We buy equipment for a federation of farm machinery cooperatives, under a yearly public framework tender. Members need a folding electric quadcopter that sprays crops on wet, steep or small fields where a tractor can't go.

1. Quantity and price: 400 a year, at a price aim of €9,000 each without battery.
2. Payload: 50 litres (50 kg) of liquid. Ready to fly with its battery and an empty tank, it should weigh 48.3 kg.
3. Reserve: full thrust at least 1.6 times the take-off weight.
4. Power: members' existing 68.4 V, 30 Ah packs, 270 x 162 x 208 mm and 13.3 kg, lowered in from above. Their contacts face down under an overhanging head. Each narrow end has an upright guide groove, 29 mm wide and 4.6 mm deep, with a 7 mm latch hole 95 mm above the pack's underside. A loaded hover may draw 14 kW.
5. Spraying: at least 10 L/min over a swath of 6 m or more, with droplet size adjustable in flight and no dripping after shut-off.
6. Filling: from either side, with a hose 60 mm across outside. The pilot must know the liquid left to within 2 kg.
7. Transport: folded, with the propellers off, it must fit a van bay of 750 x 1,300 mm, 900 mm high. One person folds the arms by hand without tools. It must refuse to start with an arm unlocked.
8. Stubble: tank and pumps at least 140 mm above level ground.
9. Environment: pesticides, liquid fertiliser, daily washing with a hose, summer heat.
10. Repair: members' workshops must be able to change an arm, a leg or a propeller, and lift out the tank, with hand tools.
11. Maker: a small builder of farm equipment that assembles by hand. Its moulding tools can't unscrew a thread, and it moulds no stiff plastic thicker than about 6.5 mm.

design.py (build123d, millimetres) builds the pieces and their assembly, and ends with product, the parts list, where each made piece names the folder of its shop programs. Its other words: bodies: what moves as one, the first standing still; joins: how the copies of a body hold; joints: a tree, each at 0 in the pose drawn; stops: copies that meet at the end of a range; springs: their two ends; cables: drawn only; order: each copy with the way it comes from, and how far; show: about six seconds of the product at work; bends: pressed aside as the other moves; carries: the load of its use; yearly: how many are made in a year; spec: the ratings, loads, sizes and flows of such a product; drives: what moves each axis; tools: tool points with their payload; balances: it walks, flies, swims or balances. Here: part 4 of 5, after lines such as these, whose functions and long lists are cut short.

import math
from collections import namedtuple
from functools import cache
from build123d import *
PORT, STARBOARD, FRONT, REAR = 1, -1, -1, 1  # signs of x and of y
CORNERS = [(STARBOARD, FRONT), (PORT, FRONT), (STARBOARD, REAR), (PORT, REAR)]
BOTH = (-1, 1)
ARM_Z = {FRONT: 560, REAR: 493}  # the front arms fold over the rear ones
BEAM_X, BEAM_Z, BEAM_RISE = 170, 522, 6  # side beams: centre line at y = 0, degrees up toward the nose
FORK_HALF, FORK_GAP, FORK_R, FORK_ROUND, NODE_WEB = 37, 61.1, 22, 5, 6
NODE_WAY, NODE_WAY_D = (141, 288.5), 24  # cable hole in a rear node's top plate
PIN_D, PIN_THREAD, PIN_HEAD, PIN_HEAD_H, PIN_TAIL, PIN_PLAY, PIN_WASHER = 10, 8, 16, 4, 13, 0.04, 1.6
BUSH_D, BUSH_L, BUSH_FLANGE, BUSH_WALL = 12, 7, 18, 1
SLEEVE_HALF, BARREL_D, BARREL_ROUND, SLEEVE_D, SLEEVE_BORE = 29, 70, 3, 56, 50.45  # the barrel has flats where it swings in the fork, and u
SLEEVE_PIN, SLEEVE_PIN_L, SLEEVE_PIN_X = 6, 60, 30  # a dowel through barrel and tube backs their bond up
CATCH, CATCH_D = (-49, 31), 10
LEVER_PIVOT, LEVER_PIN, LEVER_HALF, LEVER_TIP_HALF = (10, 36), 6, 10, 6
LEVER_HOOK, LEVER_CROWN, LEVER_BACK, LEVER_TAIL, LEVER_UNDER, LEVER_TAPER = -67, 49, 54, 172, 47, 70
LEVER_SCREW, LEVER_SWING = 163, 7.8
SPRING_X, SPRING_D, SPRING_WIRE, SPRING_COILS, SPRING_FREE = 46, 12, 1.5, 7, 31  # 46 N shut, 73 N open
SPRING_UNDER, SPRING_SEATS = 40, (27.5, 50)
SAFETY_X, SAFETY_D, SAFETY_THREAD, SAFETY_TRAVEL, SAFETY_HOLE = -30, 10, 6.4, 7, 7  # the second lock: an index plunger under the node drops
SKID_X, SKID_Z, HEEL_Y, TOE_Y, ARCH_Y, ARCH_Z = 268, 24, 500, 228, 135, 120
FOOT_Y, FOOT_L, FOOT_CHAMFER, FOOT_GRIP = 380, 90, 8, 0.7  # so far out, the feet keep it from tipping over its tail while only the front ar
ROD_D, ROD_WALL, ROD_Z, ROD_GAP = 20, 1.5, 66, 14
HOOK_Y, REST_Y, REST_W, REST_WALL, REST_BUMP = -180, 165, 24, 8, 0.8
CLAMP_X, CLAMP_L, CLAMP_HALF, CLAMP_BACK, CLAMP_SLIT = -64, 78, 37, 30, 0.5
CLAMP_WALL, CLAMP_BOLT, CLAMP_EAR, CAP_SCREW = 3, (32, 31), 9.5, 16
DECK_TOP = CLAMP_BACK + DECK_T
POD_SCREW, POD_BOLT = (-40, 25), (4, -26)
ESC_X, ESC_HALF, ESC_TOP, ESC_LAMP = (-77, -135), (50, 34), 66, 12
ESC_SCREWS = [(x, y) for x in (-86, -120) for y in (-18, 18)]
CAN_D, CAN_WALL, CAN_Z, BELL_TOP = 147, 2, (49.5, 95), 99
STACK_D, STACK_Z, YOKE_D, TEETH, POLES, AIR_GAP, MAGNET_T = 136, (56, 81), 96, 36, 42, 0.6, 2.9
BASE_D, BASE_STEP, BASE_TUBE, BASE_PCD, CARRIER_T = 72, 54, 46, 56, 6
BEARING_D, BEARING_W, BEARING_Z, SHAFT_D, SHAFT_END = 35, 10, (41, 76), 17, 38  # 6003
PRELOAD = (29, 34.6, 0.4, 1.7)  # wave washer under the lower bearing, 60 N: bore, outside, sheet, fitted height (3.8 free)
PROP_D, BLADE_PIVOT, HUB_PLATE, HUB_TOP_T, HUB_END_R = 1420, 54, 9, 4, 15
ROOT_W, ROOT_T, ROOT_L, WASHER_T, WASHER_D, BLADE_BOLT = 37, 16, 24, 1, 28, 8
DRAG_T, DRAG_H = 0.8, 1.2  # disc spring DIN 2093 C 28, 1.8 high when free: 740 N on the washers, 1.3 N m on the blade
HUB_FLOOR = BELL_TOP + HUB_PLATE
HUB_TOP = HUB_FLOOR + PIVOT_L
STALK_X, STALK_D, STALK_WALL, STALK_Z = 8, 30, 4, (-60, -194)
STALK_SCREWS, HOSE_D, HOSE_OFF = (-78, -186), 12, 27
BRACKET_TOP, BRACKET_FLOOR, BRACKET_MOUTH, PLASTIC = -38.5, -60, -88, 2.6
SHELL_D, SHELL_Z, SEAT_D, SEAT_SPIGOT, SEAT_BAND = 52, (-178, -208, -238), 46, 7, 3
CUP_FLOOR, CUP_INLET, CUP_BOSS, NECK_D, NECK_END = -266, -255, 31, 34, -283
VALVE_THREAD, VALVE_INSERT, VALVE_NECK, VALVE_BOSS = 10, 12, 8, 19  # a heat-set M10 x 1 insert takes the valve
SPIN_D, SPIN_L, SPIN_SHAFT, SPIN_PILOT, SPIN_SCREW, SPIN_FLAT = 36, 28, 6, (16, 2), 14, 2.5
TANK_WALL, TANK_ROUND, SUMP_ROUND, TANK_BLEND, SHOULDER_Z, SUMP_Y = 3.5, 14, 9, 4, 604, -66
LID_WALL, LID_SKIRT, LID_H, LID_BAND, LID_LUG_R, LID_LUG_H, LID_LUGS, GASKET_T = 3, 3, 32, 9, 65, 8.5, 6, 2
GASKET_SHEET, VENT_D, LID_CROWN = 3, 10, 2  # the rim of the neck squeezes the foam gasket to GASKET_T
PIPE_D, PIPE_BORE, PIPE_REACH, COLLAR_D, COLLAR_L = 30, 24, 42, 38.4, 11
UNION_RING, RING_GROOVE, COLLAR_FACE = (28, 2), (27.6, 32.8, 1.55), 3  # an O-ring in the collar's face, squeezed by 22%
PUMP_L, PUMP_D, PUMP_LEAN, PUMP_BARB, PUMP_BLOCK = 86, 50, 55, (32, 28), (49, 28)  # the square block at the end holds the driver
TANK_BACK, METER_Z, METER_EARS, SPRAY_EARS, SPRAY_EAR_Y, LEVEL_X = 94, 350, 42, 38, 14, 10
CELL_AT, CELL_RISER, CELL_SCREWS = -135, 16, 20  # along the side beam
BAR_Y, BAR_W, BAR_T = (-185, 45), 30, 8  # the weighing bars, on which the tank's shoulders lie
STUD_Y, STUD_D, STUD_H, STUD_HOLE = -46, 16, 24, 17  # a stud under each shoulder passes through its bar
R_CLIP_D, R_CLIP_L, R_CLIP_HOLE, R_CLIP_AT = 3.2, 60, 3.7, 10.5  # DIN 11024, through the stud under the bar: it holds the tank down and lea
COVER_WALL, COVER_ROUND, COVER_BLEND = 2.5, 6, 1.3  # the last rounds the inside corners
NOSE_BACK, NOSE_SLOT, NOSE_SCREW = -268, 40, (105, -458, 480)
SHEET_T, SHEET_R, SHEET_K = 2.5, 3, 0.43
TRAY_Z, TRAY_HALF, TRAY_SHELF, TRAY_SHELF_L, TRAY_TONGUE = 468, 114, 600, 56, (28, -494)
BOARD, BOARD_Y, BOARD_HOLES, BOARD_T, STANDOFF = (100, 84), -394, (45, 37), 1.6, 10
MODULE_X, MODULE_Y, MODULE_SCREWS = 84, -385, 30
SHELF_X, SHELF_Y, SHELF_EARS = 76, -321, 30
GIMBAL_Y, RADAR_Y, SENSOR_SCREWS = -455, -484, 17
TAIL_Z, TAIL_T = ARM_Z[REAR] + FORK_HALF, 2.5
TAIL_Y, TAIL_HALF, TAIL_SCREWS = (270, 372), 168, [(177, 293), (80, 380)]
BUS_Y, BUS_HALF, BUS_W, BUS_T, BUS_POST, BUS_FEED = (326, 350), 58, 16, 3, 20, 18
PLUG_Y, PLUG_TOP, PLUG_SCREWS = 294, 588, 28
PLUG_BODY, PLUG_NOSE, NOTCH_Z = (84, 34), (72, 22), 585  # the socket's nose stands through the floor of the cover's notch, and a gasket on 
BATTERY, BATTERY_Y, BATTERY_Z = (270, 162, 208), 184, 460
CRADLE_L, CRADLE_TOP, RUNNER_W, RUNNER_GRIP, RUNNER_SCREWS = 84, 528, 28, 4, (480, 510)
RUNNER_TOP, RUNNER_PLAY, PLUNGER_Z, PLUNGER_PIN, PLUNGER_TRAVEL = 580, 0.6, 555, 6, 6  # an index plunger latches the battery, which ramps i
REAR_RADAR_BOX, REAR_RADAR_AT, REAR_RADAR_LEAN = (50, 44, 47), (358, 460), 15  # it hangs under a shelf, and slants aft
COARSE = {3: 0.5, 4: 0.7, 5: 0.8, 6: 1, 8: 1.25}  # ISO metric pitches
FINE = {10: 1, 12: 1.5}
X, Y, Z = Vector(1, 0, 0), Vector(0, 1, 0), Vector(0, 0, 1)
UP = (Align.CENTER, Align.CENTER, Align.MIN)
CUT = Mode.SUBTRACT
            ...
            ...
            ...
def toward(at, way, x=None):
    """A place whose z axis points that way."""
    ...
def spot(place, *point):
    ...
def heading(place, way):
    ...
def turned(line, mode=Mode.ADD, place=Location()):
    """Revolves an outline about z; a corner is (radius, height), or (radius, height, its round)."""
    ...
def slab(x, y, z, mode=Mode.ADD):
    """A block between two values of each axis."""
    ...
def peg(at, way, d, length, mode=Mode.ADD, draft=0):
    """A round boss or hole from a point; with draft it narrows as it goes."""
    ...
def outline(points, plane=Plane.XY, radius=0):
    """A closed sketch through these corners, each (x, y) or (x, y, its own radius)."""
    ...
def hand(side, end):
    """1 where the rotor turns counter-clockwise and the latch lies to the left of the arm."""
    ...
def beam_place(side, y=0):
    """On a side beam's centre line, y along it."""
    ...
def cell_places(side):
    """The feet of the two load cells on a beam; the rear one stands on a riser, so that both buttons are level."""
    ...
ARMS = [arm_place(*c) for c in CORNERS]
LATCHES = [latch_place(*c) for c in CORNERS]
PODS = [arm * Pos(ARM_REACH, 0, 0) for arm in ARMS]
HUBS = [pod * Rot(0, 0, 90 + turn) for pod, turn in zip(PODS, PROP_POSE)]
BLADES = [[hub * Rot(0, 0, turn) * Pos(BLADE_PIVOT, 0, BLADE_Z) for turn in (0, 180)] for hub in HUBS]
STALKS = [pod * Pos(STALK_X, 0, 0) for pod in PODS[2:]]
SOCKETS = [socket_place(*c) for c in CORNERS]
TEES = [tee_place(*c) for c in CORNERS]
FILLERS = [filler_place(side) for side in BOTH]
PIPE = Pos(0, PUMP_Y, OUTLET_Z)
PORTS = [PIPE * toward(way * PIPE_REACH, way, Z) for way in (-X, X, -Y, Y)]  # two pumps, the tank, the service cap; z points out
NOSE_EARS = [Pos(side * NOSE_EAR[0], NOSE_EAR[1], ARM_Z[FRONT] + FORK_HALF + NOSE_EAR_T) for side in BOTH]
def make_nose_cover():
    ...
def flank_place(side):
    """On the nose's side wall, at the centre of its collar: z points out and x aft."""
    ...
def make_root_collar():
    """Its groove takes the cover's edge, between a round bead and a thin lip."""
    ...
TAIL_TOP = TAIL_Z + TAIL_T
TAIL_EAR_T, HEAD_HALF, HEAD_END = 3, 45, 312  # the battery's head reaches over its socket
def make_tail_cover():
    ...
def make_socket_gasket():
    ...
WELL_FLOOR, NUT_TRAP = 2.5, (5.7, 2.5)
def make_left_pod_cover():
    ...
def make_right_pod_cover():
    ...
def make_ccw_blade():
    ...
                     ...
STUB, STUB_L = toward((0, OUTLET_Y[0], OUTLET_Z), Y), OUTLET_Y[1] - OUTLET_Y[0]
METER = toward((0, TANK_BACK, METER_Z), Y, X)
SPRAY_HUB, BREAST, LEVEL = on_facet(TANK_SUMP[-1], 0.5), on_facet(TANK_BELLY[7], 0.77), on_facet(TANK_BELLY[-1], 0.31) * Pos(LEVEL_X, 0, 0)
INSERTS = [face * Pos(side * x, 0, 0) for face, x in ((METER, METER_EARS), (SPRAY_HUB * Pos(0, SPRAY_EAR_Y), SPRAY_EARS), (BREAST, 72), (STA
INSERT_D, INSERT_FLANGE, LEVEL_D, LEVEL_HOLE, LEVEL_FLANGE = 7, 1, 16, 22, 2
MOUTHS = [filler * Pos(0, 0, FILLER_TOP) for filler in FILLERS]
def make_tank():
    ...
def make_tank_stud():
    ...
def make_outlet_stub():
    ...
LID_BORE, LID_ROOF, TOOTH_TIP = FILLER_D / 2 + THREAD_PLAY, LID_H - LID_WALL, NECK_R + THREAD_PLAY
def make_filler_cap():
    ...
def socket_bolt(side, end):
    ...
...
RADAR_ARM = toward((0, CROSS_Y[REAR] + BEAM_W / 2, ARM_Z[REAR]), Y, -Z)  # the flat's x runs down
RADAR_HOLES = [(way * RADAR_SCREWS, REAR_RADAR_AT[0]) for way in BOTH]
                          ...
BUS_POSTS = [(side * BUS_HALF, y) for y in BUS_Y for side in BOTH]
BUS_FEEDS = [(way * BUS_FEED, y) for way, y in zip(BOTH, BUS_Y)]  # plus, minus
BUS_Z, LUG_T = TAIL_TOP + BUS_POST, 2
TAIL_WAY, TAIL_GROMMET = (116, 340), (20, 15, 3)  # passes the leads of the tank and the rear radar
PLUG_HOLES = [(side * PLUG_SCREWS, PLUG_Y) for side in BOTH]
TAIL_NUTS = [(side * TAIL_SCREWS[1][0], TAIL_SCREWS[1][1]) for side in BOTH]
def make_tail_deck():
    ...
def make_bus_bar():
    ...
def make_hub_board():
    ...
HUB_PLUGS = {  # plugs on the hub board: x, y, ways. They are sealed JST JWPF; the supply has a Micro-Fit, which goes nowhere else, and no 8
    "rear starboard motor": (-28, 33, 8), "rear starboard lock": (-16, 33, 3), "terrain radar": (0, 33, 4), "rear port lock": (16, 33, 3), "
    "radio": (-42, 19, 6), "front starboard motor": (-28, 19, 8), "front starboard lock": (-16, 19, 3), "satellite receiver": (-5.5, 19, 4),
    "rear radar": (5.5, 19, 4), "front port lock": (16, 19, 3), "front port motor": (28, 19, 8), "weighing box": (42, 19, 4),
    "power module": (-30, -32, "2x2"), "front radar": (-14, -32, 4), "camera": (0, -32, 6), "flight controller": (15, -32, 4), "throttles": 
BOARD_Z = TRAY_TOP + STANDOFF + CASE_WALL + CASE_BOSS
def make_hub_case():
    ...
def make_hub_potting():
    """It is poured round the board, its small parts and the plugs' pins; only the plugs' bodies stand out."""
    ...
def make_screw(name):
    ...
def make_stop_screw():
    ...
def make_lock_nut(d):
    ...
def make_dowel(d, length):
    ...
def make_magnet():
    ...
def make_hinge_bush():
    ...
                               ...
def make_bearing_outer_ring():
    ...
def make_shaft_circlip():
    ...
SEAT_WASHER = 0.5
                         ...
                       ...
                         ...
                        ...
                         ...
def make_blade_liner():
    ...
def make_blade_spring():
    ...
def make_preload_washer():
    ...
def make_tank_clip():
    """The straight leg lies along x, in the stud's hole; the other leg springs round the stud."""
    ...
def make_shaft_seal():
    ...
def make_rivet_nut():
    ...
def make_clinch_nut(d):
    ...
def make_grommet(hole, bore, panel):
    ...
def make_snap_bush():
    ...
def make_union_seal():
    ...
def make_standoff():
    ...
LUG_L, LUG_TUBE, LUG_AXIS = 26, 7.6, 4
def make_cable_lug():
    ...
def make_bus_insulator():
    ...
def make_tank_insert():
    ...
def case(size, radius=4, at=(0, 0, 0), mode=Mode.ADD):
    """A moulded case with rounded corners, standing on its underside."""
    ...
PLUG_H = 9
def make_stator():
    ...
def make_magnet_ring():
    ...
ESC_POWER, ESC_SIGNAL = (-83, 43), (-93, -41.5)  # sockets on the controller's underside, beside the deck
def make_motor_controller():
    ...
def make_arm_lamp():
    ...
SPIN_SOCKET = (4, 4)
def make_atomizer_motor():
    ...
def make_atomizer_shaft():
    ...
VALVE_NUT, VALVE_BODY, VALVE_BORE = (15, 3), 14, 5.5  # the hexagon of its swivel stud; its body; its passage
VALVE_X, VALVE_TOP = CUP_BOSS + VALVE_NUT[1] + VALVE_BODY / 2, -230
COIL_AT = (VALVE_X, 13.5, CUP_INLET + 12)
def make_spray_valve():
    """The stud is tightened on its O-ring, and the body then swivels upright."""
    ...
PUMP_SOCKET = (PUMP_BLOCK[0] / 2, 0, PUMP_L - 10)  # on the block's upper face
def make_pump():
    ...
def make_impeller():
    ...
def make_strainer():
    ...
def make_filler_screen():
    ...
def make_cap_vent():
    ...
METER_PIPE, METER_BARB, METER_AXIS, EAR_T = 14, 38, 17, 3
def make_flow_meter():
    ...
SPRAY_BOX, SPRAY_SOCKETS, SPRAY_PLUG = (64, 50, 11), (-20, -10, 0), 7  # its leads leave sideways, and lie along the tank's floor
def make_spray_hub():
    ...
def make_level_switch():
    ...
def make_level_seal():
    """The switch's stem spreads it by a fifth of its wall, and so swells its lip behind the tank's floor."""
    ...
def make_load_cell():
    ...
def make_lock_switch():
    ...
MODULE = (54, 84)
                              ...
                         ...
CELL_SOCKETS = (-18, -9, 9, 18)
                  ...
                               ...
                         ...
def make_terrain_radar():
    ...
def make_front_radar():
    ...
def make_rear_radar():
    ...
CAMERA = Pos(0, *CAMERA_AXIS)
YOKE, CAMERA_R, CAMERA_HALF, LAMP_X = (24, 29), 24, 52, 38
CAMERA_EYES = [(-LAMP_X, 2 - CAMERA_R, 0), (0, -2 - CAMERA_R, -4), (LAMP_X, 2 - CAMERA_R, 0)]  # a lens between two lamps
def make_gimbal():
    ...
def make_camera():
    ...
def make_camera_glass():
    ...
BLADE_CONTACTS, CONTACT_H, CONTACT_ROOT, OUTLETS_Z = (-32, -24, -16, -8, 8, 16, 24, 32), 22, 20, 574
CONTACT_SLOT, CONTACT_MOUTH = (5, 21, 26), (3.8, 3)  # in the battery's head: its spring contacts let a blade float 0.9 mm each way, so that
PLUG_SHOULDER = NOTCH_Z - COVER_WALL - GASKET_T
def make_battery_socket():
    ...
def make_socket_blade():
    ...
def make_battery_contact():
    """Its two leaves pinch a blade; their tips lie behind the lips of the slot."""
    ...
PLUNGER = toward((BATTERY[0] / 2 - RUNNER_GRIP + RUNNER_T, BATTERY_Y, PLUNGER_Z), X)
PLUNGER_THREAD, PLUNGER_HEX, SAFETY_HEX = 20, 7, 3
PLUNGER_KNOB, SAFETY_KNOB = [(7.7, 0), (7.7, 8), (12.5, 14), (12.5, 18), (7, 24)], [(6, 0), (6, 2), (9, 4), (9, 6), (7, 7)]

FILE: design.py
def plunger_body(d, length, hexagon):
    with BuildPart() as body:
        turned([(0, 0), (d / 2, 0), (d / 2, 0.9 - length), (d / 2 - 0.9, -length), (0, -length)])
        with BuildSketch():
            RegularPolygon(d / 2 + 1, 6, major_radius=False)
        extrude(amount=hexagon)
        Hole(PLUNGER_PIN / 2 + 0.03)
    return body.part


def plunger_knob(reach, hexagon, grip):
    r, low = PLUNGER_PIN / 2, hexagon + 0.3
    with BuildPart() as knob:
        turned([(0, -reach), (r - 0.5, -reach), (r, 0.5 - reach), (r, low), *[(radius, low + z) for radius, z in grip], (0, low + grip[-1][1])])
    return knob.part


def make_plunger_body(): return plunger_body(12, PLUNGER_THREAD, PLUNGER_HEX)
def make_plunger_knob(): return plunger_knob(PLUNGER_THREAD + PLUNGER_TRAVEL, PLUNGER_HEX, PLUNGER_KNOB)
def make_safety_body(): return plunger_body(SAFETY_D, SAFETY_THREAD, SAFETY_HEX)
def make_safety_knob(): return plunger_knob(SAFETY_THREAD + SAFETY_TRAVEL, SAFETY_HEX, SAFETY_KNOB)


def make_battery():
    (w, t, h), top = BATTERY, BATTERY_Z + BATTERY[2]
    floor = w / 2 - RUNNER_GRIP - RUNNER_PLAY
    with BuildPart() as battery:
        case(BATTERY, 14, (0, BATTERY_Y, BATTERY_Z))
        chamfer(battery.faces().sort_by(Axis.Z)[-1].edges() + battery.faces().sort_by(Axis.Z)[0].edges(), 4)
        slab((-HEAD_HALF, HEAD_HALF), (BATTERY_Y, HEAD_END), (PLUG_TOP + 1.5, top - 12))
        with Locations(*[(x, PLUG_Y, PLUG_TOP) for x in BLADE_CONTACTS]):
            Box(CONTACT_MOUTH[0], *CONTACT_SLOT[1:], align=UP, mode=CUT)
        with Locations(*[(x, PLUG_Y, PLUG_TOP + CONTACT_MOUTH[1]) for x in BLADE_CONTACTS]):
            Box(*CONTACT_SLOT[:2], CONTACT_SLOT[2] - CONTACT_MOUTH[1], align=UP, mode=CUT)
        for side in BOTH:  # grooves for the runners, a ramp and a hole for the latch, and cooling ribs
            slab((side * floor, side * w), (BATTERY_Y - RUNNER_W / 2 - RUNNER_PLAY, BATTERY_Y + RUNNER_W / 2 + RUNNER_PLAY), (BATTERY_Z, top - 50), CUT)
            ramp = [(side * floor, BATTERY_Z), (side * (floor - PLUNGER_TRAVEL), BATTERY_Z), (side * floor, BATTERY_Z + PLUNGER_TRAVEL / tan(15))]
            extrude(outline(ramp, Plane.XZ.offset(-BATTERY_Y)), PLUNGER_PIN, both=True, mode=CUT)
            peg((side * w / 2, BATTERY_Y, PLUNGER_Z), X * -side, PLUNGER_PIN + 1, RUNNER_GRIP + PLUNGER_TRAVEL, CUT)
            with Locations((side * w / 2, BATTERY_Y, top - 26)):
                with GridLocations(1, 14, 1, 8):
                    Box(4, 6, 28, mode=CUT)
        case((130, 90, 30), 12, (0, BATTERY_Y, top - 30), CUT)  # the handle bridges this well
        slab((-70, 70), (BATTERY_Y - 11, BATTERY_Y + 11), (top - 8, top + 6))
    return battery.part


# ---------------------------------------------------------------- Where the copies stand

HERE, OVER, ABOUT = Location(), Rot(180, 0, 0), Rot(0, 0, 180)


def each(places, *offsets):
    """These offsets from every one of the places."""
    return [place * offset for place in places for offset in offsets]


def lifted(places, up):
    return each(places, Pos(0, 0, up))


def on_plane(points, z, way=Z):
    return [toward((x, y, z), way) for x, y in points]


def sides(y):
    """A port piece, turned about for starboard."""
    return [Pos(0, y, 0) * ABOUT, Pos(0, y, 0)]


UPPER_TEES = [tee if heading(tee, Z).Z > 0 else tee * Rot(0, 180, 0) for tee in TEES]
LOWER_TEES = each(UPPER_TEES, Rot(0, 180, 0))
LEG_BOLTS = [socket_bolt(*corner) for corner in CORNERS]
CELLS = [cell_places(side) for side in BOTH]
PUMPS = [PIPE * toward(X * side * PIPE_REACH, X * side, (0, cos(PUMP_LEAN), sin(PUMP_LEAN))) for side in BOTH]
BAR_ENDS = [Pos(x, y, BUS_Z) * (HERE if x > 0 else ABOUT) for x, y in BUS_POSTS]
RIVET_NUTS = each([CROSS_BEAMS[end] for end in BOTH], *CROSS_FACE)
WEIGHING_BARS = [Pos(side * BEAM_X, 0, SHOULDER_Z - BAR_T) for side in BOTH]
STUDS = [toward((side * BEAM_X, STUD_Y, SHOULDER_Z), -Z, Y) for side in BOTH]
PIVOTS = each(HUBS, *[Pos(way * BLADE_PIVOT, 0, 0) for way in BOTH])
LOCKS, SAFETIES = ([place(*corner) for corner in CORNERS] for place in (lock_place, safety_place))
CONTACTS = [Pos(x, PLUG_Y, PLUG_TOP) for x in BLADE_CONTACTS]
CATCH_L, LEVER_PIN_L, TUBE_DOWEL_L = 70, 40, 10

SCREWS = {  # standard and size, seats
    "Beam screw": ("ISO7380 M5x10", [seat for corner in CORNERS for seat in side_seats(*corner) + cross_seats(*corner)]),
    "Socket screw": ("ISO4762 M6x12", [seat for corner in CORNERS for seat in socket_seats(*corner)]),
    "Leg bolt": ("ISO4762 M5x45", lifted(LEG_BOLTS, SOCKET_PAD)),
    "Skid bolt": ("ISO7380 M4x40", each(UPPER_TEES, Pos(0, *TEE_SEATS[0]))),
    "Rod bolt": ("ISO7380 M4x35", each(UPPER_TEES, Pos(0, *TEE_SEATS[1]))),
    "Hook screw": ("ISO7380 M5x20", [seat for side in BOTH for seat in hook_seats(side, REST_WALL)]),
    "Accessory screw": ("ISO7380 M5x12", [seat for side in BOTH for seat in spare_seats(side)]),
    "Rest screw": ("ISO7380 M5x14", [seat for side in BOTH for seat in rest_seats(side)]),
    "Cell screw": ("ISO7380 M5x16", [seat for front, _ in CELLS for seat in cell_seats(front, CELL_EAR)]),
    "Riser screw": ("ISO7380 M5x35", [seat for _, rear in CELLS for seat in cell_seats(rear, CELL_EAR)]),
    "Bar screw": ("ISO10642 M5x16", each(WEIGHING_BARS, *BAR_SEATS)),
    "Runner screw": ("ISO10642 M5x30", [seat for side in BOTH for seat in runner_seats(side)]),
    "Lever stop": ("ISO7380 M5x8", each(LATCHES, toward((LEVER_SCREW, LEVER_BACK, 0), Y))),
    "Clamp bolt": ("ISO4762 M5x45", each(PODS, *on_plane(CLAMP_BOLTS, -CLAMP_EAR, -Z))),
    "Base screw": ("ISO10642 M6x16", each(PODS, *on_plane(BASE_SCREWS, CLAMP_BACK, -Z))),
    "Controller screw": ("ISO10642 M4x12", each(PODS, *on_plane(ESC_SCREWS, CLAMP_BACK, -Z))),
    "Stator screw": ("ISO4762 M4x16", each(PODS, *on_plane(STATOR_SCREWS, BASE_STEP + CARRIER_T))),
    "Pod screw": ("ISO4762 M4x10", each(PODS, *[toward((POD_SCREW[0], way * (CLAMP_HALF + WELL_FLOOR), POD_SCREW[1]), Y * way) for way in BOTH])),
    "Pod bolt": ("ISO4762 M3x10", each(PODS, toward((POD_BOLT[0], WELL_FLOOR, POD_BOLT[1]), Y))),
    "Hub screw": ("ISO7380 M5x40", each(HUBS, *on_plane(HUB_SCREWS, HUB_TOP + HUB_TOP_T))),
    "Bracket screw": ("ISO4762 M4x20", each(STALKS, *on_plane(BRACKET_SCREWS, BRACKET_TOP - BRACKET_TAB, -Z))),
    "Stalk screw": ("ISO7380 M4x8", each(STALKS, *STALK_SEATS, GUIDE_SCREW)),
    "Shell screw": ("ISO7380 M3x8", each(STALKS, *SEAT_SEATS)),
    "Seat screw": ("ISO4762 M3x25", each(STALKS, *lifted(SPIN_SCREWS, SEAT_WASHER))),
    "Disc screw": ("ISO7380 M3x10", each(STALKS, toward((0, 0, SHAFT_TIP - 3), -Z))),
    "Tank screw": ("ISO7380 M4x10", lifted(INSERTS[:4], INSERT_FLANGE + EAR_T)),
    "Blanking screw": ("ISO7380 M4x8", lifted(INSERTS[4:6], INSERT_FLANGE)),
    "Stay screw": ("ISO7380 M4x10", lifted(INSERTS[6:], INSERT_FLANGE + SHEET_T)),
    "Tray screw": ("ISO7380 M5x16", lifted(RIVET_NUTS[:4], SHEET_T)),
    "Standoff screw": ("ISO7380 M3x6", on_plane(STANDOFFS, TRAY_Z, -Z)),
    "Board screw": ("ISO7380 M3x12", on_plane(STANDOFFS, BOARD_Z + BOARD_T)),
    "Module screw": ("ISO7380 M4x8", on_plane(MODULE_HOLES, TRAY_Z, -Z)),
    "Shelf screw": ("ISO7380 M4x8", on_plane(SHELF_HOLES, TRAY_SHELF + EAR_T)),
    "Sensor screw": ("ISO7380 M4x8", on_plane(SENSOR_HOLES, TRAY_TOP)),
    "Nose screw": ("ISO4762 M4x8", [toward((side * NOSE_SCREW[0], *NOSE_SCREW[1:]), -Y) for side in BOTH]),
    "Nose ear screw": ("ISO7380 M4x8", NOSE_EARS),
    "Radar bracket screw": ("ISO7380 M5x16", lifted(RIVET_NUTS[4:], SHEET_T)),
    "Radar screw": ("ISO7380 M4x8", on_plane(RADAR_HOLES, REAR_RADAR_AT[1] + SHEET_T)),
    "Battery socket screw": ("ISO7380 M5x10", on_plane(PLUG_HOLES, TAIL_Z, -Z)),
    "Insulator screw": ("ISO7380 M6x10", on_plane(BUS_POSTS, TAIL_Z, -Z)),
    "Terminal screw": ("ISO7380 M6x14", on_plane(BUS_POSTS, BUS_Z + BUS_T + LUG_T) + on_plane(BUS_FEEDS, BUS_Z + BUS_T)),
    "Deck screw": ("ISO7380 M5x12", on_plane([(side * TAIL_SCREWS[0][0], TAIL_SCREWS[0][1]) for side in BOTH], TAIL_TOP + TAIL_EAR_T)),
    "Tail screw": ("ISO7380 M5x10", on_plane(TAIL_NUTS, TAIL_TOP + TAIL_EAR_T))}
LOCK_NUTS = {  # thread, seats
    "Hinge nut": (PIN_THREAD, lifted(each(ARMS, OVER), FORK_HALF + PIN_WASHER)),
    "Blade nut": (BLADE_BOLT, each(lifted(PIVOTS, BELL_TOP), OVER)),
    "Leg nut": (5, lifted(each(LEG_BOLTS, OVER), SOCKET_PAD)),
    "Tee nut": (4, each(LOWER_TEES, *[Pos(0, *seat) for seat in TEE_SEATS])),
    "Pod nut": (3, each(PODS, toward((POD_BOLT[0], -WELL_FLOOR, POD_BOLT[1]), -Y, X)))}
NODES = ["Front starboard node", "Front port node", "Rear starboard node", "Rear port node"]
AT = {
    **{name: seats for name, (_, seats) in (SCREWS | LOCK_NUTS).items()},
    # Frame and landing gear
    **{node: [Pos(0, 0, ARM_Z[end])] for node, (_, end) in zip(NODES, CORNERS)},
    "Side beam": [beam_place(side, BEAM_MID) for side in BOTH], "Cross beam": [CROSS_BEAMS[end] for end in BOTH],
    "Hinge pin": lifted(ARMS, FORK_HALF), "Hinge washer": lifted(each(ARMS, OVER), FORK_HALF), "Catch pin": each(LATCHES, Pos(*CATCH, -CATCH_L / 2)), "Lock switch": LOCKS,
    "Hinge shim": lifted(each(ARMS, HERE, OVER), SLEEVE_HALF + BUSH_WALL), "Safety body": SAFETIES, "Safety knob": SAFETIES,
    "Arm hook": sides(HOOK_Y), "Arm rest": sides(REST_Y),
    "Load cell": [cell for pair in CELLS for cell in pair], "Cell riser": lifted([rear for _, rear in CELLS], -CELL_RISER), "Weighing bar": WEIGHING_BARS,
    "Leg hoop": sides(0), "Foot": [toward((side * SKID_X, end * FOOT_Y, SKID_Z), Y) for side in BOTH for end in BOTH],
    "Front leg socket": SOCKETS[:1], "Front port leg socket": SOCKETS[1:2], "Rear leg socket": SOCKETS[2:], "Tee half": LOWER_TEES + UPPER_TEES,
    "Cross rod": [toward((0, tee.position.Y, ROD_Z), heading(tee, Z), X) for tee in UPPER_TEES[::2]],
    # Arms
    "Root sleeve": LATCHES, "Stop screw": each(LATCHES, *STOP_SEATS), "Hinge bush": lifted(each(ARMS, HERE, OVER), SLEEVE_HALF), "Lock magnet": each(LOCKS, toward((0, 0, LEVER_HALF - FORK_HALF), -Z)),
    "Latch lever": LATCHES, "Lever pin": each(LATCHES, Pos(*LEVER_PIVOT, -LEVER_PIN_L / 2)), "Latch spring": each(LATCHES, toward((SPRING_X, SPRING_SEATS[0], 0), Y)),
    "Arm tube": ARMS, "Sleeve pin": each(ARMS, Pos(SLEEVE_PIN_X, 0, -SLEEVE_PIN_L / 2)), "Tube dowel": each(PODS, Pos(CLAMP_X, 0, CLAMP_BACK - TUBE_DOWEL_L)),
    "Motor deck": lifted(PODS, CLAMP_BACK),
    **dict.fromkeys(["Clamp saddle", "Clamp cap", "Left pod cover", "Right pod cover", "Motor base", "Stator", "Motor controller", "Arm lamp"], PODS),
    "Bearing outer ring": each(PODS, *[Pos(0, 0, z) for z in BEARING_Z]), "Preload washer": lifted(PODS, BEARING_Z[0] - PRELOAD[3]), "Bearing cover": lifted(PODS, DECK_TOP),
    # Rotors
    **dict.fromkeys(["Motor shaft", "Rotor bell", "Rotor can", "Magnet ring"], HUBS),
    "Bearing inner ring": each(HUBS, *[Pos(0, 0, z) for z in BEARING_Z]), "Bearing spacer": lifted(HUBS, BEARING_Z[0] + BEARING_W), "Outer spacer": lifted(PODS, BEARING_Z[0] + BEARING_W), "Shaft circlip": lifted(HUBS, CLIP_TOP - 1),
    "Blade hub": lifted(HUBS, BELL_TOP), "Hub plate": each(lifted(HUBS, HUB_TOP), HERE, ABOUT),
    "Blade bolt": lifted(PIVOTS, HUB_TOP + HUB_TOP_T), "Blade bush": lifted(PIVOTS, HUB_FLOOR), "Blade spring": lifted(PIVOTS, HUB_TOP - DRAG_H),
    "Blade washer": each(HUBS, *[Pos(way * BLADE_PIVOT, 0, z) for z in (HUB_FLOOR, HUB_TOP - DRAG_H - WASHER_T) for way in BOTH]),
    "CCW blade": BLADES[0] + BLADES[3], "CW blade": BLADES[1] + BLADES[2], "Blade liner": lifted([blade for pair in BLADES for blade in pair], -ROOT_T / 2),
    # Atomizers
    **dict.fromkeys(["Atomizer bracket", "Stalk", "Hose guide", "Atomizer shell", "Motor seat", "Atomizer motor", "Atomizer shaft", "Feed cup", "Spray valve", "Spray disc", "Disc cover"], STALKS),
    "Shaft seal": each(STALKS, toward((0, 0, SEAL_BACK), -Z)), "Seat washer": each(STALKS, *SPIN_SCREWS), "Valve insert": each(STALKS, toward((CUP_BOSS - VALVE_NECK, 0, CUP_INLET), X)),
    # Tank and plumbing
    "Outlet stub": [STUB], "Filler cap": FILLERS, "Filler screen": MOUTHS, "Cap gasket": lifted(FILLERS, LID_ROOF - GASKET_SHEET), "Cap vent": lifted(FILLERS, LID_H),
    "Tank insert": INSERTS, "Flow meter": lifted([METER], INSERT_FLANGE), "Spray hub": lifted([SPRAY_HUB], INSERT_FLANGE), "Level switch": [LEVEL], "Level seal": [LEVEL],
    "Tank stud": STUDS, "Tank clip": [stud * Pos(0, 0, R_CLIP_AT) * turn for stud, turn in zip(STUDS, (OVER, HERE))], "Pump stay": [STAY],
    "Outlet tee": [PIPE], "Union collar": PORTS, "Union nut": PORTS, "Union seal": lifted(PORTS, -RING_GROOVE[2] / 2),
    "Pump": PUMPS, "Impeller": PUMPS, "Service plug": PORTS[3:], "Strainer": PORTS[3:],
    # Nose and tail
    **dict.fromkeys(["Tank", "Nose cover", "Terrain radar", "Front radar", "Rear radar", "Gimbal", "Tail cover", "Battery socket", "Battery"], [HERE]),
    "Root collar": [flank_place(side) for side in BOTH], "Nose tray": [TRAY], "Standoff": on_plane(STANDOFFS, TRAY_TOP), **dict.fromkeys(["Hub case", "Hub board", "Hub potting"], [Pos(0, BOARD_Y, BOARD_Z)]),
    "Flight controller": [Pos(MODULE_X, MODULE_Y, TRAY_TOP)], "Power module": [Pos(-MODULE_X, MODULE_Y, TRAY_TOP)],
    "Radio": [Pos(-SHELF_X, SHELF_Y, TRAY_SHELF)], "Satellite receiver": [Pos(0, SHELF_Y, TRAY_SHELF)], "Weighing box": [Pos(SHELF_X, SHELF_Y, TRAY_SHELF)],
    "Camera": [CAMERA], "Camera glass": each([CAMERA], *[toward(at, -Y) for at in CAMERA_EYES]),
    "Radar bracket": [RADAR_ARM], "Tail deck": [Pos(0, 0, TAIL_Z)],
    "Bus insulator": on_plane(BUS_POSTS, TAIL_TOP), "Bus bar": [Pos(0, BUS_Y[0], BUS_Z), Pos(0, BUS_Y[1], BUS_Z) * ABOUT],
    "Cable lug": each(BAR_ENDS, OVER) + lifted(BAR_ENDS, BUS_T),
    "Rivet nut": RIVET_NUTS + beam_nuts(STARBOARD) + beam_nuts(PORT), "Shelf nut": on_plane(SHELF_HOLES, TRAY_SHELF - SHEET_T, -Z), "Nose nut": [toward((side * NOSE_SCREW[0], NOSE_SCREW[1] + COVER_WALL + SHEET_T, NOSE_SCREW[2]), Y) for side in BOTH], "Tail nut": on_plane(TAIL_NUTS, TAIL_Z, -Z),
    "Tray grommet": [Pos(*TRAY_WAY, TRAY_TOP)], "Tail grommet": [Pos(*TAIL_WAY, TAIL_TOP)], "Snap bush": [Pos(side * NODE_WAY[0], NODE_WAY[1], TAIL_TOP) for side in BOTH],
    "Socket blade": CONTACTS, "Battery contact": CONTACTS, "Socket gasket": [Pos(0, PLUG_Y, PLUG_SHOULDER)],
    "Plunger body": [PLUNGER], "Plunger knob": [PLUNGER], "Battery cradle": [CRADLE], "Battery runner": each(sides(BATTERY_Y), Pos(BATTERY[0] / 2 - RUNNER_GRIP, 0, 0))}


def placed(name, piece):
    return [place * piece for place in AT[name]]


if __name__ == "__main__":
    assembly = Compound(children=[
        *placed("Front starboard node", make_front_starboard_node()),  # Front starboard node
        *placed("Front port node", make_front_port_node()),  # Front port node
        *placed("Rear starboard node", make_rear_starboard_node()),  # Rear starboard node
        *placed("Rear port node", make_rear_port_node()),  # Rear port node
        *placed("Side beam", make_side_beam()),  # Side beam
        *placed("Cross beam", make_cross_beam()),  # Cross beam
        *placed("Hinge pin", make_hinge_pin()),  # Hinge pin
        *placed("Hinge washer", make_hinge_washer()),  # Hinge washer
        *placed("Hinge shim", make_hinge_shim()),  # Hinge shim
        *placed("Catch pin", make_dowel(CATCH_D, CATCH_L)),  # Catch pin

        *placed("Lock switch", make_lock_switch()),  # Lock switch
        *placed("Safety body", make_safety_body()),  # Safety body
        *placed("Safety knob", make_safety_knob()),  # Safety knob
        *placed("Arm hook", make_arm_hook()),  # Arm hook
        *placed("Arm rest", make_arm_rest()),  # Arm rest
        *placed("Load cell", make_load_cell()),  # Load cell
        *placed("Cell riser", make_cell_riser()),  # Cell riser
        *placed("Weighing bar", make_weighing_bar()),  # Weighing bar
        *placed("Leg hoop", make_leg_hoop()),  # Leg hoop
        *placed("Foot", make_foot()),  # Foot
        *placed("Front leg socket", make_front_leg_socket()),  # Front leg socket
        *placed("Front port leg socket", make_front_port_leg_socket()),  # Front port leg socket
        *placed("Rear leg socket", make_rear_leg_socket()),  # Rear leg socket
        *placed("Tee half", make_tee_half()),  # Tee half
        *placed("Cross rod", make_cross_rod()),  # Cross rod
        *placed("Root sleeve", make_root_sleeve()),  # Root sleeve
        *placed("Stop screw", make_stop_screw()),  # Stop screw
        *placed("Hinge bush", make_hinge_bush()),  # Hinge bush
        *placed("Lock magnet", make_magnet()),  # Lock magnet
        *placed("Latch lever", make_latch_lever()),  # Latch lever
        *placed("Lever pin", make_dowel(LEVER_PIN, LEVER_PIN_L)),  # Lever pin
        *placed("Latch spring", make_latch_spring()),  # Latch spring
        *placed("Arm tube", make_arm_tube()),  # Arm tube
        *placed("Sleeve pin", make_dowel(SLEEVE_PIN, SLEEVE_PIN_L)),  # Sleeve pin
        *placed("Tube dowel", make_dowel(TUBE_DOWEL, TUBE_DOWEL_L)),  # Tube dowel
        *placed("Motor deck", make_motor_deck()),  # Motor deck
        *placed("Clamp saddle", make_clamp_saddle()),  # Clamp saddle
        *placed("Clamp cap", make_clamp_cap()),  # Clamp cap
        *placed("Left pod cover", make_left_pod_cover()),  # Left pod cover
        *placed("Right pod cover", make_right_pod_cover()),  # Right pod cover
        *placed("Motor base", make_motor_base()),  # Motor base
        *placed("Stator", make_stator()),  # Stator
        *placed("Motor controller", make_motor_controller()),  # Motor controller
        *placed("Arm lamp", make_arm_lamp()),  # Arm lamp
        *placed("Bearing outer ring", make_bearing_outer_ring()),  # Bearing outer ring
        *placed("Bearing spacer", make_bearing_spacer()),  # Bearing spacer
        *placed("Outer spacer", make_outer_spacer()),  # Outer spacer
        *placed("Preload washer", make_preload_washer()),  # Preload washer
        *placed("Bearing cover", make_bearing_cover()),  # Bearing cover
        *placed("Motor shaft", make_motor_shaft()),  # Motor shaft
        *placed("Rotor bell", make_rotor_bell()),  # Rotor bell
        *placed("Rotor can", make_rotor_can()),  # Rotor can
        *placed("Magnet ring", make_magnet_ring()),  # Magnet ring
        *placed("Bearing inner ring", make_bearing_inner_ring()),  # Bearing inner ring
        *placed("Shaft circlip", make_shaft_circlip()),  # Shaft circlip
        *placed("Blade hub", make_blade_hub()),  # Blade hub
        *placed("Hub plate", make_hub_plate()),  # Hub plate
        *placed("Blade bolt", make_blade_bolt()),  # Blade bolt
        *placed("Blade bush", make_blade_bush()),  # Blade bush
        *placed("Blade spring", make_blade_spring()),  # Blade spring
        *placed("Blade washer", make_blade_washer()),  # Blade washer
        *placed("CCW blade", make_ccw_blade()),  # CCW blade
        *placed("CW blade", make_cw_blade()),  # CW blade
        *placed("Blade liner", make_blade_liner()),  # Blade liner
        *placed("Atomizer bracket", make_atomizer_bracket()),  # Atomizer bracket
        *placed("Stalk", make_stalk()),  # Stalk
        *placed("Hose guide", make_hose_guide()),  # Hose guide
        *placed("Atomizer shell", make_atomizer_shell()),  # Atomizer shell
        *placed("Motor seat", make_motor_seat()),  # Motor seat
        *placed("Atomizer motor", make_atomizer_motor()),  # Atomizer motor
        *placed("Atomizer shaft", make_atomizer_shaft()),  # Atomizer shaft
        *placed("Feed cup", make_feed_cup()),  # Feed cup
        *placed("Spray valve", make_spray_valve()),  # Spray valve
        *placed("Spray disc", make_spray_disc()),  # Spray disc
        *placed("Disc cover", make_disc_cover()),  # Disc cover
        *placed("Shaft seal", make_shaft_seal()),  # Shaft seal
        *placed("Seat washer", make_seat_washer()),  # Seat washer
        *placed("Valve insert", make_valve_insert()),  # Valve insert
        *placed("Outlet stub", make_outlet_stub()),  # Outlet stub
        *placed("Filler cap", make_filler_cap()),  # Filler cap
        *placed("Filler screen", make_filler_screen()),  # Filler screen
        *placed("Cap gasket", make_cap_gasket()),  # Cap gasket
        *placed("Cap vent", make_cap_vent()),  # Cap vent
        *placed("Tank insert", make_tank_insert()),  # Tank insert
        *placed("Flow meter", make_flow_meter()),  # Flow meter
        *placed("Spray hub", make_spray_hub()),  # Spray hub
        *placed("Level switch", make_level_switch()),  # Level switch
        *placed("Level seal", make_level_seal()),  # Level seal
        *placed("Tank stud", make_tank_stud()),  # Tank stud
        *placed("Tank clip", make_tank_clip()),  # Tank clip
        *placed("Pump stay", make_pump_stay()),  # Pump stay
        *placed("Outlet tee", make_outlet_tee()),  # Outlet tee
        *placed("Union collar", make_union_collar()),  # Union collar
        *placed("Union nut", make_union_nut()),  # Union nut
        *placed("Union seal", make_union_seal()),  # Union seal
        *placed("Pump", make_pump()),  # Pump
        *placed("Impeller", make_impeller()),  # Impeller
        *placed("Service plug", make_service_plug()),  # Service plug
        *placed("Strainer", make_strainer()),  # Strainer
        *placed("Tank", make_tank()),  # Tank
        *placed("Nose cover", make_nose_cover()),  # Nose cover
        *placed("Root collar", make_root_collar()),  # Root collar
        *placed("Terrain radar", make_terrain_radar()),  # Terrain radar
        *placed("Front radar", make_front_radar()),  # Front radar
        *placed("Gimbal", make_gimbal()),  # Gimbal
        *placed("Tail cover", make_tail_cover()),  # Tail cover
        *placed("Battery socket", make_battery_socket()),  # Battery socket
        *placed("Socket gasket", make_socket_gasket()),  # Socket gasket
        *placed("Battery", make_battery()),  # Battery
        *placed("Battery contact", make_battery_contact()),  # Battery contact
        *placed("Nose tray", make_nose_tray()),  # Nose tray
        *placed("Standoff", make_standoff()),  # Standoff
        *placed("Hub board", make_hub_board()),  # Hub board
        *placed("Hub case", make_hub_case()),  # Hub case
        *placed("Hub potting", make_hub_potting()),  # Hub potting
        *placed("Flight controller", make_flight_controller()),  # Flight controller
        *placed("Power module", make_power_module()),  # Power module
        *placed("Radio", make_radio()),  # Radio
        *placed("Satellite receiver", make_satellite_receiver()),  # Satellite receiver
        *placed("Weighing box", make_weighing_box()),  # Weighing box
        *placed("Camera", make_camera()),  # Camera
        *placed("Camera glass", make_camera_glass()),  # Camera glass
        *placed("Radar bracket", make_radar_bracket()),  # Radar bracket
        *placed("Rear radar", make_rear_radar()),  # Rear radar
        *placed("Tail deck", make_tail_deck()),  # Tail deck
        *placed("Bus insulator", make_bus_insulator()),  # Bus insulator
        *placed("Bus bar", make_bus_bar()),  # Bus bar
        *placed("Cable lug", make_cable_lug()),  # Cable lug
        *placed("Rivet nut", make_rivet_nut()),  # Rivet nut
        *placed("Shelf nut", make_clinch_nut(4)),  # Shelf nut
        *placed("Nose nut", make_clinch_nut(4)),  # Nose nut
        *placed("Tail nut", make_clinch_nut(5)),  # Tail nut
        *placed("Tray grommet", make_grommet(*TRAY_GROMMET)),  # Tray grommet
        *placed("Tail grommet", make_grommet(*TAIL_GROMMET)),  # Tail grommet
        *placed("Snap bush", make_snap_bush()),  # Snap bush
        *placed("Socket blade", make_socket_blade()),  # Socket blade
        *placed("Plunger body", make_plunger_body()),  # Plunger body
        *placed("Plunger knob", make_plunger_knob()),  # Plunger knob
        *placed("Battery cradle", make_battery_cradle()),  # Battery cradle
        *placed("Battery runner", make_battery_runner()),  # Battery runner
        *placed("Beam screw", make_screw(SCREWS["Beam screw"][0])),  # Beam screw
        *placed("Socket screw", make_screw(SCREWS["Socket screw"][0])),  # Socket screw
        *placed("Leg bolt", make_screw(SCREWS["Leg bolt"][0])),  # Leg bolt
        *placed("Skid bolt", make_screw(SCREWS["Skid bolt"][0])),  # Skid bolt
        *placed("Rod bolt", make_screw(SCREWS["Rod bolt"][0])),  # Rod bolt
        *placed("Hook screw", make_screw(SCREWS["Hook screw"][0])),  # Hook screw
        *placed("Accessory screw", make_screw(SCREWS["Accessory screw"][0])),  # Accessory screw
        *placed("Rest screw", make_screw(SCREWS["Rest screw"][0])),  # Rest screw
        *placed("Cell screw", make_screw(SCREWS["Cell screw"][0])),  # Cell screw
        *placed("Riser screw", make_screw(SCREWS["Riser screw"][0])),  # Riser screw
        *placed("Bar screw", make_screw(SCREWS["Bar screw"][0])),  # Bar screw
        *placed("Runner screw", make_screw(SCREWS["Runner screw"][0])),  # Runner screw
        *placed("Lever stop", make_screw(SCREWS["Lever stop"][0])),  # Lever stop
        *placed("Clamp bolt", make_screw(SCREWS["Clamp bolt"][0])),  # Clamp bolt
        *placed("Base screw", make_screw(SCREWS["Base screw"][0])),  # Base screw
        *placed("Controller screw", make_screw(SCREWS["Controller screw"][0])),  # Controller screw
        *placed("Stator screw", make_screw(SCREWS["Stator screw"][0])),  # Stator screw
        *placed("Pod screw", make_screw(SCREWS["Pod screw"][0])),  # Pod screw
        *placed("Pod bolt", make_screw(SCREWS["Pod bolt"][0])),  # Pod bolt
        *placed("Hub screw", make_screw(SCREWS["Hub screw"][0])),  # Hub screw
        *placed("Bracket screw", make_screw(SCREWS["Bracket screw"][0])),  # Bracket screw
        *placed("Stalk screw", make_screw(SCREWS["Stalk screw"][0])),  # Stalk screw
        *placed("Shell screw", make_screw(SCREWS["Shell screw"][0])),  # Shell screw
        *placed("Seat screw", make_screw(SCREWS["Seat screw"][0])),  # Seat screw
        *placed("Disc screw", make_screw(SCREWS["Disc screw"][0])),  # Disc screw
        *placed("Tank screw", make_screw(SCREWS["Tank screw"][0])),  # Tank screw
        *placed("Blanking screw", make_screw(SCREWS["Blanking screw"][0])),  # Blanking screw
        *placed("Stay screw", make_screw(SCREWS["Stay screw"][0])),  # Stay screw
        *placed("Tray screw", make_screw(SCREWS["Tray screw"][0])),  # Tray screw
        *placed("Standoff screw", make_screw(SCREWS["Standoff screw"][0])),  # Standoff screw
        *placed("Board screw", make_screw(SCREWS["Board screw"][0])),  # Board screw
        *placed("Module screw", make_screw(SCREWS["Module screw"][0])),  # Module screw
        *placed("Shelf screw", make_screw(SCREWS["Shelf screw"][0])),  # Shelf screw
        *placed("Sensor screw", make_screw(SCREWS["Sensor screw"][0])),  # Sensor screw
        *placed("Nose screw", make_screw(SCREWS["Nose screw"][0])),  # Nose screw
        *placed("Nose ear screw", make_screw(SCREWS["Nose ear screw"][0])),  # Nose ear screw
        *placed("Radar bracket screw", make_screw(SCREWS["Radar bracket screw"][0])),  # Radar bracket screw
        *placed("Radar screw", make_screw(SCREWS["Radar screw"][0])),  # Radar screw
        *placed("Battery socket screw", make_screw(SCREWS["Battery socket screw"][0])),  # Battery socket screw
        *placed("Insulator screw", make_screw(SCREWS["Insulator screw"][0])),  # Insulator screw
        *placed("Terminal screw", make_screw(SCREWS["Terminal screw"][0])),  # Terminal screw
        *placed("Deck screw", make_screw(SCREWS["Deck screw"][0])),  # Deck screw
        *placed("Tail screw", make_screw(SCREWS["Tail screw"][0])),  # Tail screw
        *placed("Hinge nut", make_lock_nut(LOCK_NUTS["Hinge nut"][0])),  # Hinge nut
        *placed("Blade nut", make_lock_nut(LOCK_NUTS["Blade nut"][0])),  # Blade nut
        *placed("Leg nut", make_lock_nut(LOCK_NUTS["Leg nut"][0])),  # Leg nut
        *placed("Tee nut", make_lock_nut(LOCK_NUTS["Tee nut"][0])),  # Tee nut
        *placed("Pod nut", make_lock_nut(LOCK_NUTS["Pod nut"][0])),  # Pod nut
    ])


# ---------------------------------------------------------------- Cables and hoses

ARM_NAMES = ["front starboard", "front port", "rear starboard", "rear port"]
SIDE_NAMES = ["starboard", "port"]
BEND = 3.3  # radius of a cable's bends, in diameters
POWER_D, AUX_D, PHASE_D, LEAD_D, SIGNAL_D, SENSOR_D = 6.5, 6, 6, 5, 4, 3
DARK, MILKY = "black rubber", "white plastic"
# Past the hinge pin the leads lie on the inside of the fold, and draw their slack from a bight in the node. The hose lies on the outside, where it folds in a wide bend, and draws its slack from a loop under the node
ROOT_LANES = {"plus": (-9.5, 1), "minus": (-9.5, 8), "signal": (-8, 15), "atomizer": (-12, -9), "hose": (13, -9)}
BEAM_LANES = {"plus": (7, 0), "minus": (-0.5, 0), "signal": (-5, 6.5), "lock": (-0.5, 9), "spare": (-4.5, -6.5)}  # outboard of and above a side beam's centre line


def xyz(vector):
    return [round(v, 5) + 0 for v in Vector(vector)]


def cable(d, finish, frame=(), arm=(), body=None):
    """A cable through these corners, on the frame and then on an arm, with its bends rounded."""
    corners = [("frame", Vector(p)) for p in frame] + [(body, Vector(p)) for p in arm]
    ways = [(b - a).normalized() for (_, a), (_, b) in zip(corners, corners[1:])]
    through = [(*corners[0], ways[0])]
    for (on, corner), before, after in zip(corners[1:], ways, ways[1:]):
        reach = max(BEND * d * tan(before.get_angle(after) / 2), 2)
        through += [(on, corner - before * reach, before), (on, corner + after * reach, after)]
    through += [(*corners[-1], ways[-1])]
    return {"d": d, "finish": finish, "through": [[on, xyz(at), xyz(way)] for on, at, way in through]}


def spots(place, *points):
    return [spot(place, *point) for point in points]


def on_side(side, *points):
    return [(side * x, y, z) for x, y, z in points]


def from_hub(plug, height):
    x, y, _ = HUB_PLUGS[plug]
    return [(x, BOARD_Y + y, BOARD_Z + BOARD_T), (x, BOARD_Y + y, height)]


def in_beam(side, lane, *stations):
    out, up = BEAM_LANES[lane]
    return [spot(beam_place(side, y), side * out, 0, up) for y in stations]


def at_root(k, lane, *stations):
    return spots(LATCHES[k], *[(x, ROOT_LANES[lane][0], ROOT_LANES[lane][1] * hand(*CORNERS[k])) for x in stations])


def bight(k, lane, x, y):
    """Round that corner, in the latch's coordinates, and on to the hinge pin."""
    return spots(LATCHES[k], (x, y, ROOT_LANES[lane][1] * hand(*CORNERS[k]))) + at_root(k, lane, -20)


def down_arm(k, lane, d, finish, frame, pod):
    """From the frame through the fold and the tube, to these points in the pod."""
    _, y, z = pod[0]
    return cable(d, finish, frame, [*at_root(k, lane, 90), *spots(PODS[k], (-200, y, z), *pod)], f"{ARM_NAMES[k]} arm")


def nose_to_beam(side, lane, x, z):
    return [*on_side(side, (x, -330, z), (x, -250, z)), *in_beam(side, lane, -218)]


def motor_cables(k):
    (side, end), name, (wx, wy) = CORNERS[k], ARM_NAMES[k], NODE_WAY
    cables, rear, (px, py), (sx, sy) = [], end == REAR, ESC_POWER, ESC_SIGNAL
    for pole, y, way in zip(("plus", "minus"), BUS_Y, BOTH):
        lug = BUS_Z + (-LUG_AXIS if rear else BUS_T + LUG_AXIS)
        x, y1, z = wx + (-1.5 if rear else 5.2), wy + way * 3.4, ARM_Z[REAR] + (ROOT_LANES[pole][1] if rear else 15)
        deck = on_side(side, (BUS_HALF + LUG_L - 8, y, lug), (BUS_HALF + LUG_L + 14, y, lug), (x, y1, lug + 6), (x, y1, z))
        if rear:
            frame = deck + on_side(side, (184 + way * 2, y1, z)) + at_root(k, pole, -116)
        else:
            frame = deck + on_side(side, (194, y1, z)) + in_beam(side, pole, 150, -215) + bight(k, pole, -116, 22)
        cables += [down_arm(k, pole, POWER_D, DARK, frame, [(16, -way * 3.5, 4), (16, way * py, 4), (px, way * py, 4), (px, way * py, DECK_TOP - PLUG_H)])]
    if rear:
        frame = from_hub(f"{name} motor", 546) + nose_to_beam(side, "signal", 150, 546) + in_beam(side, "signal", 150) + bight(k, "signal", -100, 40)
    else:
        frame = from_hub(f"{name} motor", 575) + on_side(side, (152, -335, 575), (152, -243, 575))
    cables += [down_arm(k, "signal", SIGNAL_D, DARK, frame, [(6, -10, -3), (6, sy, -3), (sx, sy, -3), (sx, sy, DECK_TOP - PLUG_H)])]
    cables += [cable(PHASE_D, DARK, arm=spots(PODS[k], (ESC_X[0], y, 39.5), (-64, y, 39.5), (-55, y, STACK_Z[0] - 5)), body=f"{name} arm") for y in (-10, 0, 10)]
    switch = spots(lock_place(side, end), (0, 0, 23), (0, 0, 11))
    if rear:
        lock = from_hub(f"{name} lock", 542) + nose_to_beam(side, "lock", 156, 542) + in_beam(side, "lock", 152) + on_side(side, (238, 166, 512), (238, 166, switch[0].Z))
    else:
        lock = from_hub(f"{name} lock", 532) + on_side(side, (130, -335, 532), (abs(switch[0].X), -335, switch[0].Z))
    return cables + [cable(SENSOR_D, DARK, lock + switch)]


def from_spray_hub(side, socket):
    """Out to the side, back under the sump's floor and up behind it."""
    (width, _, height), y, x = SPRAY_BOX, SPRAY_SOCKETS[socket], 66 + 8 * socket
    out = spots(SPRAY_HUB, *[(side * reach, y, INSERT_FLANGE + height / 2) for reach in (width / 2 + PLUG_H, x)])
    return out + on_side(side, (x, -72, 171 + socket), (x, 3, 171 + socket), (x, 3, 221))


def spray_lines(j):
    side, k, meter_y = BOTH[j], j + 2, TANK_BACK + INSERT_FLANGE + METER_AXIS
    barb, at = PUMP_BARB
    feed = spots(PUMPS[j], (barb, 0, at), (66, 0, at)) + on_side(side, (METER_PIPE, meter_y, 275), (METER_PIPE, meter_y, METER_Z - METER_BARB))
    hose = on_side(side, (METER_PIPE, meter_y, METER_Z + METER_BARB), (METER_PIPE, meter_y, 448), (146, meter_y, 446), (168, 6, 418), (205, 12, 490)) + at_root(k, "hose", -96)
    drop, valve, spin = STALK_X + HOSE_OFF, STALK_X + VALVE_X, (STALK_X + SPIN_SOCKET[0], SPIN_SOCKET[1])
    lead = from_spray_hub(side, 0) + on_side(side, (66, 80, 268), (56, 103, 290), (56, 101, 434), (126, 101, 434), (184, 34, 446), (222, 34, 496)) + at_root(k, "atomizer", -86)
    pump = from_spray_hub(side, 2) + on_side(side, (82, 46, 247), (98, 68, 262), (112, 88, 254)) + spots(PUMPS[j] * Pos(PUMP_SOCKET), (26, 0, 0), (PLUG_H, 0, 0))
    coil = spots(STALKS[j], Vector(COIL_AT) + Z * VALVE_BODY / 2, (*COIL_AT[:2], VALVE_LEAD.position.Z)) + spots(STALKS[j] * VALVE_LEAD, (0, 0, (SPIN_D - SHELL_D) / 2))
    return [cable(HOSE_D, MILKY, feed), down_arm(k, "hose", HOSE_D, MILKY, hose, [(drop, 0, -7), (drop, 0, -182), (valve, 0, -206), (valve, 0, VALVE_TOP)]),
            down_arm(k, "atomizer", LEAD_D, DARK, lead, [(13, -10 * side, -8), (*spin, -70), (*spin, SEAT_TOP + SPIN_L + PLUG_H)]),
            cable(SIGNAL_D, DARK, pump), cable(SENSOR_D, DARK, arm=coil, body=f"{ARM_NAMES[k]} arm")]


def module_socket(x, height, out=24):
    """Down from that height and into a socket at the back of a module."""
    y, z = MODULE_Y + MODULE[1] / 2 + PLUG_H, TRAY_TOP + 13
    return [(x, y + out, height), (x, y + out, z), (x, y, z)]


def shelf_socket(x, height):
    y, z = SHELF_Y - 31, TRAY_SHELF + 7
    return [(x, y - 12, height), (x, y - 12, z), (x, y, z)]


def other_cables():
    (wx, wy), (tx, ty) = NODE_WAY, TAIL_WAY
    outlet = PLUG_BODY[0] / 2 + PLUG_H
    supply = [(-outlet, PLUG_Y, OUTLETS_Z), (7.7 - wx, wy, OUTLETS_Z), (7.7 - wx, wy, 498), (-176, wy, 498), *in_beam(STARBOARD, "spare", 150), *nose_to_beam(STARBOARD, "spare", 146, 538)[:0:-1], (-146, -318, 538)]
    tank = from_spray_hub(PORT, 1) + [(74, 106, 283), (70, 125, 412), (tx, ty - 3, 444), (tx, ty - 3, OUTLETS_Z), (90, PLUG_Y, OUTLETS_Z), (outlet, PLUG_Y, OUTLETS_Z)]
    radar = [(REAR_RADAR_BOX[0] / 2, ty + 4, 453), (38, ty + 4, 453), (38, ty + 4, 478), (tx, ty + 4, 478), (tx, ty + 4, 566), (wx - 8, wy, 566), (wx - 8, wy, 498), (170, wy, 498),
             *in_beam(PORT, "spare", 150), *nose_to_beam(PORT, "spare", 145, 538)[::-1]]
    cables = [cable(AUX_D, DARK, supply + module_socket(-MODULE_X - 17, 538)), cable(AUX_D, DARK, tank), cable(SIGNAL_D, DARK, from_hub("rear radar", 538) + radar[::-1]),
              cable(LEAD_D, DARK, from_hub("power module", 526) + module_socket(17 - MODULE_X, 526)), cable(SIGNAL_D, DARK, from_hub("flight controller", 526) + module_socket(MODULE_X - 17, 526)),
              cable(SIGNAL_D, DARK, from_hub("throttles", 520) + module_socket(MODULE_X, 520)), cable(SIGNAL_D, DARK, module_socket(-MODULE_X, 520, 32)[::-1] + module_socket(MODULE_X + 17, 520, 32)),
              *[cable(SENSOR_D, DARK, from_hub(name, 566) + shelf_socket(x, 584)) for name, x in (("radio", -SHELF_X), ("satellite receiver", 0), ("weighing box", SHELF_X))],
              cable(SIGNAL_D, DARK, from_hub("terrain radar", 520) + [(*TRAY_WAY, 520), (*TRAY_WAY, 452), (0, -323, 452)]),
              cable(SENSOR_D, DARK, from_hub("front radar", 520) + [(-37.5, RADAR_Y, 520), (-37.5, RADAR_Y, 440), (-27, RADAR_Y, 440)]),
              cable(SENSOR_D, DARK, from_hub("camera", 520) + [(35, GIMBAL_Y - 3, 520), (35, GIMBAL_Y - 3, 440), (YOKE[0], GIMBAL_Y - 3, 440)]),
              cable(SENSOR_D, DARK, from_spray_hub(STARBOARD, 1) + [(-74, 84, 277), (0, 88, 279), (0, 104, 296), (0, 104, METER_Z - 16)]),
              cable(SENSOR_D, DARK, spots(SPRAY_HUB, *[(LEVEL_X, SPRAY_BOX[1] / 2 + PLUG_H + out, INSERT_FLANGE + SPRAY_BOX[2] / 2) for out in (0, 8)]) + spots(LEVEL, (0, -10, 6)))]
    for (side, j), x in zip(((STARBOARD, 0), (STARBOARD, 1), (PORT, 0), (PORT, 1)), CELL_SOCKETS):
        out, z = 25 + 4 * j, 582 - 4 * j
        lead = spots(cell_places(side)[j], (side * CELL_W / 2, 0, 8), (side * out, 0, 8)) + on_side(side, (BEAM_X + out, -218, z), (144, -245, z), (144, -372, z))
        cables += [cable(SENSOR_D, DARK, lead + shelf_socket(SHELF_X + x, z))]
    return cables


CABLES = [*[c for k in range(4) for c in motor_cables(k)], *spray_lines(0), *spray_lines(1), *other_cables()]

# ---------------------------------------------------------------- Product

def copies(piece, k=0, of=1):
    """The names of a piece's copies; with k, of those in the k-th of so many like units."""
    share = len(AT[piece]) // of
    return [f"{piece}-{n + 1}" for n in range(k * share, (k + 1) * share)]


def unit(pieces, k, of):
    return [copy for piece in pieces for copy in copies(piece, k, of)]


def place_of(copy):
    piece, n = copy.rsplit("-", 1)
    return AT[piece][int(n) - 1]


def put(names, way=Z, travel=60):
    """Steps that bring these copies in along that axis of their own; those that come the same way share a step."""
    steps = {}
    for copy in copies(names) if isinstance(names, str) else names:
        steps.setdefault(tuple(xyz(heading(place_of(copy), Vector(way).normalized()))), []).append(copy)
    return [{"put": together, "from": list(direction), "travel": travel} for direction, together in steps.items()]


def screw_in(*pieces, k=0, of=1):
    """Screws and nuts come along their axes, from as far as they are long."""
    return [step for piece in pieces for step in put(copies(piece, k, of), Z, int(SCREWS[piece][0].split("x")[1]) + 1 if piece in SCREWS else 12)]


def built(name, first, steps, way, travel):
    """A group that is built aside on its first copies, and the step that brings it in."""
    return [{"group": name, "steps": [{"put": first}, *steps]}, {"put": ["@" + name], "from": xyz(way), "travel": travel}]


def made(name, material, finish, **more):
    return {name: {"folder": name.lower().replace(" ", "_"), "material": material, "finish": finish, **more}}


def bought(name, sold_as, material, finish, grams, **more):
    return {name: {"bought": sold_as, "material": material, "finish": finish, "grams": grams, **more}}


def thread(d, start, way, length, male=False, pitch=None):
    return {"male": male, "d": d, "pitch": pitch or (COARSE | FINE)[d], "from": xyz(start), "to": xyz(Vector(start) + Vector(way) * length)}


def tapped_at(points, way, d, depth):
    return [thread(d, point, way, depth) for point in points]


# The leg hoops are bent in T4 and then aged to T6. The A356 and A357 castings leave the foundry in T6
HARD = "stainless steel 420"
ALU, EXTRUDED, CAST, SHEET, STAINLESS, NYLON = "aluminium 6061-T6", "aluminium 6063-T6", "aluminium A356", "aluminium 5052-H32", "stainless steel 303", "PA6-GF30"
BLACK, GREY, ANODISED, PAINTED = "black plastic", "#9c9ea1 plastic", "black anodised", "black paint"
MOTOR = "frameless brushless outrunner motor 136 x 25, 45 rpm/V, 18S, 155 A peak: wound stator and magnet ring"
CONTROLLER = "potted FOC motor controller 18S, 80 A, 160 A peak, PWM and CAN, with position lamp"
SPINNER = "sealed brushless motor 36 x 28, 48 V 250 W, 12000 rpm, 6 mm shaft, with valve outlet"
PUMP = "impeller pump with brushless motor 48 V 120 W, 6 L/min at 1.5 bar, G 1 1/4 inlet, 12 mm push-in outlet, FKM seals"
GIMBAL = "FPV camera with two lamps on a tilt servo, 12 V 8 W, IP67"
SOCKET = "sealed blade battery socket 100 V, 400 A continuous, 650 A peak, anti-spark, with two fused 20 A outlets and CAN"
PACK = "plug-in lithium battery 18S 68.4 V 30 Ah, 25 C, 750 A peak, with floating contacts, protection board, thermistors and power button"
INDEX_PLUNGER = "index plunger M12x1.5, pin 6, travel 6, no rest position"
SAFETY_PLUNGER = "mini index plunger M10x1 with a low knob, pin 6, travel 7, no rest position, stainless"
BEARING = "BEARING 6003"
WET_SCREWS = ["Tank screw", "Blanking screw", "Stay screw", "Bracket screw", "Stalk screw", "Shell screw", "Seat screw", "Disc screw"]
NUTTED = ["Leg bolt", "Skid bolt", "Rod bolt", "Pod bolt"]  # these have lock nuts, as the blade bolts and hinge pins have; all other screws have a locking patch
BRIGHT = ["Accessory screw", "Lever stop", "Nose ear screw", "Pod bolt"]

PIECES = {
    **{name: {"bought": size + " A4" * (name in WET_SCREWS) + " patch" * (name not in NUTTED), "finish": "zinc steel" if name in BRIGHT else "blackened steel"} for name, (size, _) in SCREWS.items()},
    **{name: {"bought": f"ISO10511 M{d}", "finish": "blackened steel"} for name, (d, _) in LOCK_NUTS.items()},
    **{name: entry for node in NODES for name, entry in made(node, "aluminium A357", PAINTED).items()},
    **made("Side beam", ALU, ANODISED), **made("Cross beam", ALU, ANODISED), **made("Cell riser", ALU, ANODISED), **made("Weighing bar", ALU, "aluminium"),
